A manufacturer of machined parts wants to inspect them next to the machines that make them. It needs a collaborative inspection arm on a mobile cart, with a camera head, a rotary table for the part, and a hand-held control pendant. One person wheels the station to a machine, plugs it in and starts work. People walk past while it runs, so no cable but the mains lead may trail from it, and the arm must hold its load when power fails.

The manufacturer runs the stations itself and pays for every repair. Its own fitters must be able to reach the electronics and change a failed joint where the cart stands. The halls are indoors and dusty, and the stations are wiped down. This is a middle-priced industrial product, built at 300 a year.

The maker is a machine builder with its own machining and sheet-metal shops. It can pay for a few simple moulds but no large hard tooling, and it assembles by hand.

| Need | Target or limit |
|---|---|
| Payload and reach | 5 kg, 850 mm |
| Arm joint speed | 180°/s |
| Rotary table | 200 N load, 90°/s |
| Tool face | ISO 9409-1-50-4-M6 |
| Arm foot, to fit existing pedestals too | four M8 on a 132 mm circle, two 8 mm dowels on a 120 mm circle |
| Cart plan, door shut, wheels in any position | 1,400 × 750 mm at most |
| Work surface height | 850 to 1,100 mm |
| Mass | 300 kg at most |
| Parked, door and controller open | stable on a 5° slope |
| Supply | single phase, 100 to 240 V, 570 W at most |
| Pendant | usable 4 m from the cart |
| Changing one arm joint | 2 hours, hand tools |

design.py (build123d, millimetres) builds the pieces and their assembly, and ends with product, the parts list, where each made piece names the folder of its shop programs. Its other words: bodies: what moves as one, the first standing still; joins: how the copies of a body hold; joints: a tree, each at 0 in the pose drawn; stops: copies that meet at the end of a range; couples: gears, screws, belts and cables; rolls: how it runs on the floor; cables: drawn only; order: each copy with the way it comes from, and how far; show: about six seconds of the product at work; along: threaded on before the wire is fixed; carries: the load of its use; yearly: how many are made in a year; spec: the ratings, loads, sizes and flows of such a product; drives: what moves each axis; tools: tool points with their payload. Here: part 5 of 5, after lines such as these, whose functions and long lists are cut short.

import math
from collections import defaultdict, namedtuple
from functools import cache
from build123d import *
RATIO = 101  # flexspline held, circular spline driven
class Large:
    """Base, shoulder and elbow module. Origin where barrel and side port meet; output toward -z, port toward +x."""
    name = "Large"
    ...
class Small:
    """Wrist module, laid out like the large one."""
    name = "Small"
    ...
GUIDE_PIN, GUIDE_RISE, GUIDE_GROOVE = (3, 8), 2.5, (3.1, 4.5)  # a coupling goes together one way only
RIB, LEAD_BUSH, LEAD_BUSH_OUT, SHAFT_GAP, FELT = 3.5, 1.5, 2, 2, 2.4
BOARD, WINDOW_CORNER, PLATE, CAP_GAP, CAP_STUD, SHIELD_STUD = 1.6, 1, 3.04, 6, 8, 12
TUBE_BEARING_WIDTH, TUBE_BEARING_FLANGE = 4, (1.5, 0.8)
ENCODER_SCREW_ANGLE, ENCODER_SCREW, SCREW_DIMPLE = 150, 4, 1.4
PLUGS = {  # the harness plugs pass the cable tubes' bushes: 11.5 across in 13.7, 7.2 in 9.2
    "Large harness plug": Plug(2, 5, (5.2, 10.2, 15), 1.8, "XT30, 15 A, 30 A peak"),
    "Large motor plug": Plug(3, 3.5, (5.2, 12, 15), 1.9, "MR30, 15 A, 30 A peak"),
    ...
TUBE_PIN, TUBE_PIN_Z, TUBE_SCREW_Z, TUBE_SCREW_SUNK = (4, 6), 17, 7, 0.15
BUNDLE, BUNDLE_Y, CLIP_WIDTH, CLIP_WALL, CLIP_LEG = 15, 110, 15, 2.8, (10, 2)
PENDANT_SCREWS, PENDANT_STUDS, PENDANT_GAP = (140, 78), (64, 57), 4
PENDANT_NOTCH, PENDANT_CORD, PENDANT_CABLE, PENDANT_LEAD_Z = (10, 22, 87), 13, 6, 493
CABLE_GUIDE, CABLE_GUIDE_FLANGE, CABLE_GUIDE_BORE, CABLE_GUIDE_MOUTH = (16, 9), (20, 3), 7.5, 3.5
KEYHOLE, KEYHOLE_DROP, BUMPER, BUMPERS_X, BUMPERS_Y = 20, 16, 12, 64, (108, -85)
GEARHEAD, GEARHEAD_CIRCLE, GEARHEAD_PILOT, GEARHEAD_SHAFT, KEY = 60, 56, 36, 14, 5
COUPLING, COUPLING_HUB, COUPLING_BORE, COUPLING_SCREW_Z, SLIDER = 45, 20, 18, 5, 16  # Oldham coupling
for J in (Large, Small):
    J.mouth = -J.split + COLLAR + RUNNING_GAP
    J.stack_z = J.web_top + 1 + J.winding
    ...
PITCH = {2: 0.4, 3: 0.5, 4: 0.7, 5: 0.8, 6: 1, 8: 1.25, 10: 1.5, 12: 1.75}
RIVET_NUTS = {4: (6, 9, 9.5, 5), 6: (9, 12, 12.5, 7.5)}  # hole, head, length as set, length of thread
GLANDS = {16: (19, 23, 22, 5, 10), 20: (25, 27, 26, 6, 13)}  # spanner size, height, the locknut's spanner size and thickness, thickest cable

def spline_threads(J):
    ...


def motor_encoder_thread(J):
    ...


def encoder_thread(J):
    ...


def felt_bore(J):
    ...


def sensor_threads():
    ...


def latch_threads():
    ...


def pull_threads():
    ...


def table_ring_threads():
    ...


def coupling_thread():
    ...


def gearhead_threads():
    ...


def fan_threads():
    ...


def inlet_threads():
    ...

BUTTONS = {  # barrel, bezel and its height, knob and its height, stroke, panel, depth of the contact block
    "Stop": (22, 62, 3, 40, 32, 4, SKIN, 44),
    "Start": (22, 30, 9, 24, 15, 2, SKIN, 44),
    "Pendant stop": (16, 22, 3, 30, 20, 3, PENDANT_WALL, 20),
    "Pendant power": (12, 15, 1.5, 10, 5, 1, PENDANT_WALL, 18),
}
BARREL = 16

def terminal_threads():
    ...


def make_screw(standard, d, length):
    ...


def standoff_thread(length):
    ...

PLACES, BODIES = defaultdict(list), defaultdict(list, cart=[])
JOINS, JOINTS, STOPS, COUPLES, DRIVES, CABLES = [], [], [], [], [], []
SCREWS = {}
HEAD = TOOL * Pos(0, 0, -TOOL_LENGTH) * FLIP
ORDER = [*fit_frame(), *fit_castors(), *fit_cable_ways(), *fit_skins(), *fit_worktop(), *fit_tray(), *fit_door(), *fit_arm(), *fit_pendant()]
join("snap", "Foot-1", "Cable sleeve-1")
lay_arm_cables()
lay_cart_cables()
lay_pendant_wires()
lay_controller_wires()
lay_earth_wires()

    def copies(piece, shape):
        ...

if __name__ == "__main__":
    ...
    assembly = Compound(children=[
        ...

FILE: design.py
        *copies("Cap screw M3x8", make_screw("ISO4762", 3, 8)),  # Cap screw M3x8
        *copies("Cap screw M4x10", make_screw("ISO4762", 4, 10)),  # Cap screw M4x10
        *copies("Cap screw M5x50", make_screw("ISO4762", 5, 50)),  # Cap screw M5x50
        *copies("Tapping screw 2.9x9.5", make_screw("TAPPING", 2.9, 9.5)),  # Tapping screw 2.9x9.5
    ])


# ================================================================ the product
def female(bores):
    return [{"male": False, "d": b.d, "pitch": PITCH[b.d], "from": list(b.at), "to": list(Vector(b.at) + Vector(b.along) * b.thread)} for b in bores if b.thread]


def thread(male, d, pitch, z0, z1):
    return [{"male": male, "d": d, "pitch": pitch, "from": [0, 0, z0], "to": [0, 0, z1]}]


def made(material, finish, *names):
    return {name: {"folder": name.lower().replace(" ", "_"), "material": material, "finish": finish} for name in names}


def bought(unit, material, finish, grams, threads=()):
    return {"bought": unit, "material": material, "finish": finish, "grams": grams, **({"threads": threads} if threads else {})}


def standoff(length, stud):
    return bought(f"hexagon standoff M3 x {length}, male-female, stud {stud}", "brass", "nickel", round(0.18 * length, 1), female([standoff_thread(length)]) + thread(True, 3, PITCH[3], 0, -stud))


def module_pieces(J, gear, motor, bearing, steady, grams):
    reducer = f"strain wave reducer, hat unit {gear} with crossed roller bearing, {RATIO} to 1"
    motor = f"frameless torque motor {J.stator} x {J.stack}, bore {J.rotor_bore}, 48 V, {motor}"
    bearing = f"sealed deep groove ball bearing {bearing} 2RS C3, {J.journal} x {J.bearing} x {J.bearing_width}"  # the wider clearance, since both rings are pressed
    steady = f"flanged thin-section ball bearing {steady} ZZ, {J.tube_journal} x {J.tube_bearing} x {TUBE_BEARING_WIDTH}"
    solenoid = "spring-applied pin brake solenoid 12 V 2 W" + (", ground bolt {} x {} on a floating stem".format(*J.bolt) if J.bolt else "")
    pieces = {
        "output bearing": bought(reducer, "bearing steel", "grey steel", grams[0]),
        "flexspline": bought(reducer, "alloy steel", "bright steel", grams[1]),
        "circular spline": bought(reducer, "alloy steel", "grey steel", grams[2], female(spline_threads(J))),
        "wave generator": bought(reducer, "bearing steel", "bright steel", grams[3]),
        "stator": bought(motor, "laminated silicon steel", "steel", grams[4]),
        "winding": bought(motor, "copper, potted", "copper", grams[5]),
        "rotor": bought(motor, "steel ring with neodymium magnets", "nickel", grams[6]),
        "bearing outer": {"bought": bearing, "material": "bearing steel", "finish": "bright steel"},
        "bearing inner": {"bought": bearing, "material": "bearing steel", "finish": "bright steel"},
        "motor encoder": bought(f"magnetic encoder ring {J.encoder} with hub, incremental", "steel", "blackened steel", grams[7], female([motor_encoder_thread(J)])),
        "output encoder": bought(f"magnetic encoder ring {J.encoder} with hub, absolute 18 bit", "steel", "blackened steel", grams[8], female([encoder_thread(J)])),
        "clutch spacer": bought(f"bearing spacer ring {J.journal} x {J.inner_ring} x {J.spacer}", "steel", "bright steel", grams[9]),
        "clutch shim": bought(f"shim ring {J.journal} x {J.shim[0]} x {J.shim[1]}, steel, DIN 988", "steel", "bright steel", grams[13]),
        "brake solenoid": bought(solenoid, "steel", "zinc steel", grams[14]),
        "brake pin": bought(solenoid, "hardened steel", "bright steel", grams[15]),
        "clutch spring": bought(f"disc spring {J.clutch} x {J.journal + 0.3} x {J.spring}, free height {J.spring_free}, {J.clutch_force} N at {J.spring_fitted}", "spring steel", "blackened steel", grams[10]),
        "circlip": {**bought(f"shaft circlip DIN 471 {J.journal} x {J.circlip}, groove {J.circlip_groove} x {J.circlip + 0.1:.1f}", "spring steel", "blackened steel", grams[11]), "flexible": True},
        "felt seal": bought(f"felt washer {felt_bore(J)} x {J.journal + 1} x {FELT}", "felt", "white felt", 0.2),
        "harness bush": bought(f"flanged cable bush {J.tube - 2 * J.tube_wall:.1f}", "PA6", "black plastic", 0.2),
        "tube bearing outer": bought(steady, "bearing steel", "bright steel", grams[12]),
        "tube bearing inner": bought(steady, "bearing steel", "bright steel", grams[12] / 2),
        "lead bush": bought(f"sleeve grommet {J.phase_hole} x {J.phase_hole + LEAD_BUSH}", "rubber", "black rubber", 0.2),
        "shield standoff": standoff(J.board_gap, SHIELD_STUD),
        "board standoff": standoff(J.plate_gap, 6),
    }
    n = J.name
    return {**{f"{n} {kind}": entry for kind, entry in pieces.items()},
            **made("aluminium A356", GREY, f"{n} housing"), **made("PC-ABS", BLUE, f"{n} cap"), **made("foam", "#8d9094 rubber", f"{n} gasket"),
            **made("aluminium 7075-T6", "aluminium", f"{n} output flange"), **made("PTFE", "white plastic", f"{n} glide ring"),
            **made("alloy steel 42CrMo4", "steel", f"{n} motor shaft"), **made("aluminium 6061-T6", "aluminium", f"{n} end shield", f"{n} cable tube"),
            **made("spring steel", "steel", f"{n} brake star"), **made("aluminium 5052-H32", "aluminium", f"{n} rear plate"),
            **made("phosphor bronze", "bronze", f"{n} friction washer"), **made("FR4", "green", f"{n} drive board"), **made("rubber NBR", "#9c9a99 rubber", f"{n} flat ring")}


def button_pieces(name, unit, contacts, bezel, knob, grams):
    barrel, panel = BUTTONS[name][0], BUTTONS[name][6]
    return {f"{name} body": bought(unit, "PA6", bezel, grams, thread(True, barrel, 1, -panel, -BARREL)), f"{name} knob": bought(unit, "PA6", knob, grams),
            f"{name} contacts": bought(f"contact block with ring nut M{barrel}, {contacts}", "PA6", "black plastic", grams, thread(False, barrel, 1, -panel, -BARREL - 1))}


GREY, BLUE, WHITE, BLACK = "#aaa7a5 paint", "#86b8e0 plastic", "#e6e6e6 paint", "#1c1d1d paint"
CASTOR = "swivel castor 100 x 28, stem M12, total brake, polyurethane tread, 200 kg"
RUNNER = "ball-bearing drawer slide 35 x 450, three rails, 25 kg, with hold-in and hold-out detents of 25 N"
TABLE_DRIVE = "servo gear motor 48 V 100 W with RS-485 driver and encoder, planetary gearbox 80 to 1"
TABLE_BEARING = "aluminium ball slewing ring 396, 150 kg"

product = {
    "name": "Six-axis collaborative arm on a castor cart",
    "yearly": 300,
    "pieces": {
        # At 180 degrees a second the motors make 3030 rpm: the large winding then gives back 35 V of the 48, the small one 30 V.
        **module_pieces(Large, 25, "1.25 N m, wound for 0.11 N m/A, 1.9 N m at 17 A", 6805, "F6703", (560, 130, 560, 190, 161, 55, 113, 21, 24, 2.8, 4.7, 1.9, 3, 1.8, 9, 4.1)),
        **module_pieces(Small, 14, "0.42 N m at 4.4 A", 6803, "F6701", (225, 45, 135, 45, 85, 14, 49, 13, 14, 1.3, 1.2, 0.8, 2.2, 0.5, 8, 1.2)),
        **{name: bought(f"header with keyed plug, {plug.ways} ways, pitch {plug.pitch}, {plug.rating}", "PA6", "green plastic" if name == "Bus plug" else "white plastic",
                        round(math.prod(plug.size) / 400, 1)) for name, plug in PLUGS.items()},
        **made("aluminium A356", GREY, "Elbow bend"),
        **made("alloy steel 42CrMo4", "steel", "Brake guide"),
        **made("rubber NBR", "#4a4a4a rubber", "Medium flat ring"),
        **made("aluminium 6061-T6", GREY, "Wrist spacer"),
        **made("aluminium 6061-T6", "aluminium", "Riser", "Foot", "Upper arm tube", "Upper arm end", "Forearm tube", "Forearm root", "Forearm end", "Tool housing",
               "Tool flange", "Head neck", "Head mount", "Lens block", "Handle bar", "Table hub", "Motor mount", "Fixture", "Fixture boss", "Pendant stud"),
        **made("aluminium 6061-T6", BLACK, "Worktop", "Turntable disc", "Handle end", "Controller base", "Hood lid"),
        **made("mild steel S235", WHITE, "Floor plate", "Bottom rail", "Bottom end rail", "Top rail", "Top end rail", "Corner rail", "Cross rail", "Hinge post", "Latch post", "Back post",
               "End strip", "Pillar", "Arm plate", "Slide bracket", "Door rail", "Hinge stile", "Upper stile", "Lower stile"),
        **made("steel DC01", WHITE, "Handle end skin", "Arm end skin", "Back panel", "Door skin", "Tray"),
        **made("mild steel S235", BLACK, "Castor pad", "Hood ledge", "Lid ledge"),
        **made("acetal (POM)", "#1c1d1d plastic", "Controller leg", "Camera cover"),
        **made("steel DC01", BLACK, "Hood wall", "Hood side"),
        **made("PC-ABS", BLUE, "Pendant shell"),
        **made("aluminium 5052-H32", "#86b8e0 paint", "Pendant back"),
        "Brake socket": bought("bottom-entry socket, 2 ways, pitch 5, 2 A", "PBT-GF30", "black plastic", 0.2),
        "Encoder reader": bought("magnetic encoder read head, 3.3 V, SSI", "PBT-GF30", "brown plastic", 1),
        "Cap standoff": standoff(CAP_GAP, CAP_STUD),
        **{name: {"bought": f"{standard} {'' if standard == 'TAPPING' else 'M'}{d}x{length}"} for name, (standard, d, length) in SCREWS.items()},
        "Countersunk screw M4x16": {"bought": "ISO10642 M4x16", "finish": "blackened steel"},
        "Sealing screw M3x6": bought("button head socket screw M3 x 6, self-sealing", "stainless steel", "stainless steel", 0.5, thread(True, 3, PITCH[3], 0, -6)),
        **{f"Rivet nut M{d}": bought(f"blind rivet nut M{d}, countersunk head, sheet 1.5-3.5, steel", "zinc steel", "zinc steel", d * d / 10, thread(False, d, PITCH[d], tapped - length, -length))
           for d, (_, _, length, tapped) in RIVET_NUTS.items()},
        "Foot dowel": {"bought": "ISO2338 8x16"},
        "Tool dowel": {"bought": "ISO2338 6x10"},
        "Head dowel": {"bought": "ISO2338 4x8"},
        "Fixture dowel": {"bought": "ISO2338 6x10"},
        "Guide pin": {"bought": "ISO2338 {}x{}".format(*GUIDE_PIN)},
        "Tube pin": {"bought": "ISO2338 {}x{}".format(*TUBE_PIN)},
        "Cone point screw": bought(f"socket set screw with cone point ISO 4027, M2 x {ENCODER_SCREW}", "steel", "blackened steel", 0.1, thread(True, 2, PITCH[2], 0, 0.8 - ENCODER_SCREW)),
        "Cable sleeve": bought("strain relief sleeve 12 x 14", "rubber", "black rubber", 4),
        "Tool socket": bought("M8 panel socket, 8 pins, press-in", "brass", "nickel", 6),
        "Force sensor": bought("six-axis force and torque sensor with tool I/O and centre socket, 48 V, RS-485 with terminator", "aluminium", "aluminium", 85, female(sensor_threads())),
        "Camera": bought("round smart camera 34 with lens and image processor, RS-485, 5 V 1 W", "aluminium and glass", "#b8b4cc plastic", 35),
        "Head plug": bought("blind-mate plug 8, 4 ways, 2 A, flanged body 21, with three keyed sockets at its back", "PBT-GF30", "black plastic", 8),
        "Head target": bought("tracker target 20 with 8 mm shank", "stainless steel", "stainless steel", 11),
        "Castor stem": bought(CASTOR, "steel", "zinc steel", 130, thread(True, 12, PITCH[12], 0, 20)),
        "Castor fork": bought(CASTOR, "steel", "zinc steel", 330),
        "Castor wheel": bought(CASTOR, "PA6", "#dcdcdc plastic", 118),
        "Castor tyre": bought(CASTOR, "polyurethane", "#4c4c4c rubber", 110),
        **button_pieces("Stop", "emergency stop button 22 mm, 40 mm head, twist release", "2 NC", "#c0a050 plastic", "#b8161c plastic", 25),
        **button_pieces("Start", "industrial push button 22 mm, momentary", "1 NO", "dark grey plastic", "#1f8a24 plastic", 10),
        **button_pieces("Pendant stop", "emergency stop button 16 mm, 30 mm head, twist release", "2 NC", "dark grey plastic", "#c8161c plastic", 7),
        **button_pieces("Pendant power", "panel push button 12 mm, momentary", "1 NO", "black plastic", "black plastic", 2),
        "Touch screen": bought("12 inch touch panel with its controller, 24 V 8 W", "glass and steel", "#d0d0cc plastic", 850),
        "Cable reel": bought(f"enclosed spring reel with ratchet for a teach pendant, no slip rings, with 4.5 m of {PENDANT_CABLE} mm cable, pull 10 N", "ABS and steel", "black plastic", 2500),
        "Cable guide": bought(f"bell-mouth guide bush M{CABLE_GUIDE[0]} x 1.5, bore {CABLE_GUIDE_BORE}", "acetal (POM)", "white plastic", 3, thread(True, CABLE_GUIDE[0], 1.5, 0, -CABLE_GUIDE[1])),
        "Pendant terminals": bought("spring terminal block, 12 ways, pitch 5, 24 V 4 A", "PA6 V0", "grey plastic", 16, female(terminal_threads())),
        "Pendant bumper": bought(f"self-adhesive rubber bumper {BUMPER} x {PENDANT_GAP}", "rubber", "black rubber", 0.5),
        "Tilt sensor": bought("two-channel safety tilt switch, two axes, adjustable limit, 24 V 1 W, two contacts closed while level", "PBT-GF30", "black plastic", 120),
        "Pillar grommet": bought("rubber grommet 48 x 56", "rubber", "black rubber", 8),
        "Bundle clip": bought(f"rubber-lined steel loop clamp for {BUNDLE} mm, band {CLIP_WIDTH} wide, hole for M6", "steel", "zinc steel", 15),
        "Inlet boot": bought("insulating boot for a mains entry module", "rubber", "black rubber", 16),
        "Pendant cord grip": bought(f"cord grip sleeve for {PENDANT_CABLE} mm cable", "TPE", "black rubber", 2),
        **{f"Cable gland M{d}": bought(f"cable gland M{d} x 1.5, black nylon", "PA6", "black plastic", 0.6 * d, thread(True, d, 1.5, 0, -nut - 4)) for d, (_, _, _, nut, _) in GLANDS.items()},
        **{f"Gland locknut M{d}": bought(f"locknut M{d} x 1.5, black nylon", "PA6", "black plastic", 0.1 * d, thread(False, d, 1.5, 0, nut)) for d, (_, _, _, nut, _) in GLANDS.items()},
        "Desk grommet": bought("desk cable grommet 60, flange 90 with two screw holes", "ABS", "black plastic", 22),
        "Mains inlet": bought("mains entry module 250 V 10 A with rocker switch and fuse, flange mounted", "PA6 V0", "black plastic", 35, female(inlet_threads())),
        "Toothed washer": bought("toothed lock washer DIN 6798 A, M6", "spring steel", "zinc steel", 0.3),
        "Earth nut": {"bought": "ISO4032 M6"},
        "Earth tag": bought("ring terminal M6", "copper", "tin", 2),
        "Table motor": bought(TABLE_DRIVE, "aluminium and steel", "black paint", 1900, female(gearhead_threads())),
        "Table motor shaft": bought(TABLE_DRIVE, "steel", "steel", 80),
        "Coupling hub": bought(f"Oldham coupling hub {COUPLING}, bore {GEARHEAD_SHAFT} with keyway, 50 N m", "aluminium 7075-T6", "aluminium", 90, female([coupling_thread()])),
        "Coupling slider": bought(f"Oldham coupling disc {COUPLING}, 50 N m, for 1 mm of offset", "acetal (POM)", "black plastic", 26),
        "Table outer ring": bought(TABLE_BEARING, "aluminium", "aluminium", 850, female(table_ring_threads())),
        "Table inner ring": bought(TABLE_BEARING, "aluminium", "aluminium", 560),
        "Slide outer": bought(RUNNER, "steel", "zinc steel", 210),
        "Slide middle": bought(RUNNER, "steel", "zinc steel", 200),
        "Slide inner": bought(RUNNER, "steel", "zinc steel", 150),
        "Tray pull": bought("bow handle 150, M5", "PA6-GF30", "black plastic", 60, female(pull_threads())),
        "Frame leaf": bought("butt hinge 75 x 58 x 2.5, steel", "steel", WHITE, 60),
        "Door leaf": bought("butt hinge 75 x 58 x 2.5, steel", "steel", WHITE, 45),
        "Latch": bought("locking paddle latch 118 x 90", "PA6-GF30", "black plastic", 230, female(latch_threads())),
        "Latch bolt": bought("locking paddle latch 118 x 90", "zinc", "zinc steel", 70),
        "Latch bezel": bought("bezel 128 x 120 for a paddle latch", "zinc", "chrome", 300),
        "Drive supply": bought("enclosed power supply 100-240 V to 48 V 600 W", "aluminium", "aluminium", 1700),
        "Logic supply": bought("enclosed power supply 100-240 V to 24 V 75 W", "aluminium", "aluminium", 300),
        "Control computer": bought("motion control computer 24 V 25 W, two terminated RS-485 ports, Ethernet, 16 inputs, 16 outputs", "aluminium", "dark grey paint", 1300),
        "Safety unit": bought("two-channel safety unit with delayed 48 V 20 A contactors, precharge and fused plug-in terminals", "PC V0", "yellow plastic", 700),
        "Brake chopper": bought("brake chopper (shunt regulator) for a 48 V rail, self-powered, on at 53 V, off at 51 V, 30 A, with 1000 uF", "aluminium", "aluminium", 250),
        "Braking resistor": bought("aluminium-housed braking resistor 2.2 ohm, rated 200 W, with thermal switch", "aluminium", "aluminium", 520),
        "Fan": bought("fan 80 x 25, 24 V 2 W", "PBT-GF30", "black plastic", 80, female(fan_threads())),
    },
    "bodies": BODIES,
    "joins": JOINS,
    "joints": JOINTS,
    "stops": STOPS,
    "couples": COUPLES,
    "drives": DRIVES,
    "tools": [{"on": "Tool flange-1", "at": list(HEAD.position), "payload_kg": 5}],
    "rolls": {"along": [1, 0, 0], "wheels": [[f"wheel {k}", f"Castor tyre-{k}"] for k in (1, 2, 3, 4)]},
    # Mains, 100 to 240 V, 6 A: fused and switched inlet under its boot > glands in pillar and hood > terminals of the safety unit > both supplies.
    # Earth: floor plate, both end skins, back panel, door, tray, controller base and hood each have a wire and a screw of their own; bare countersinks carry it on to worktop and lid.
    # 48 V, 12.5 A: drive supply > two contactors in the safety unit > base cable > the three large boards (1.3 mm2, plugs of 15 A); and, fused at 4 A, the turntable's servo.
    #   The computer plans each move to stay under 570 W in all.
    # Braking: the chopper lies across the rail on the arm's side of the contactors, open or shut, and switches the resistor on at 53 V, under the supply's trip and the boards' 65 V.
    #   The resistor stands on the aluminium base in the incoming air; its thermal switch opens the stop circuit.
    # 48 V, 7 A: fuse and outlet on the elbow's board > the three small boards and the force sensor (0.6 mm2, plugs of 8 A).
    # 24 V, 3 A: logic supply > safety unit > pendant's cable and tilt sensor, and computer > fan.
    # 12 V and 3.3 V, 0.6 A each, from two converters on each board: gate drivers and brake solenoid; both processors, current amplifiers, encoder readers and bus.
    # 5 V, 1 A and 24 V, 0.6 A, from the force sensor: through the head plug to the three cameras; to the tool socket.
    # Each motor has three leads to its board's bridge (17 A peak in a plug of 30, 4.4 A in one of 6.5); each reader is soldered to its board, and each solenoid plugs into it.
    # Commands: the computer's two RS-485 ports > through terminals on the safety unit > the pair in the base cable (six boards, force sensor) and that in the turntable's cable.
    #   The cameras judge what they see themselves, and send only their results, through the force sensor.
    # Stop: the two NC contacts of each stop button reach the safety unit on four cores of their own, the pendant's through its terminal block and cable.
    #   The tilt sensor's two contacts lie in series with those of the cart's stop button, and open where the floor isn't level.
    #   The unit signals the computer, the motors brake into the chopper, and after 0.5 s the contactors open regardless (stop category 1); their NC contacts bridge the chopper's switch,
    #   so that the resistor empties the rail and a sinking arm can't feed its own solenoids: the springs set the brakes. The green button resets it.
    #   On each board a second processor watches bus, rail and output encoder, and cuts the 12 V of gate drivers and solenoid by a switch of its own.
    "cables": CABLES,
    "order": ORDER,
    "show": [
        {"move": {"base": 38, "shoulder": 34, "elbow": -42, "wrist 1": -49, "wrist 2": 85, "wrist 3": 180, "turntable": 90}, "seconds": 1.6},
        {"move": {"base": 13, "shoulder": 20, "elbow": -46, "wrist 1": -67, "wrist 2": 26, "wrist 3": 0, "turntable": 180}, "seconds": 1.5},
        {"move": {"base": -13, "shoulder": 19, "elbow": -12, "wrist 1": -20, "wrist 2": -26, "wrist 3": -180, "turntable": 270}, "seconds": 1.5},
        {"move": {"base": 0, "shoulder": 0, "elbow": 0, "wrist 1": 0, "wrist 2": 0, "wrist 3": 0, "turntable": 360}, "seconds": 1.4},
    ],
    "carries": [{"on": ["Turntable disc-1"], "newtons": 200}],
    "spec": {"grams": 20600 + 210000, "volts": 230, "watts": 570, "mates": [["Tool flange-1", "PCD 50"], ["Foot-1", "PCD 132"]]},
}
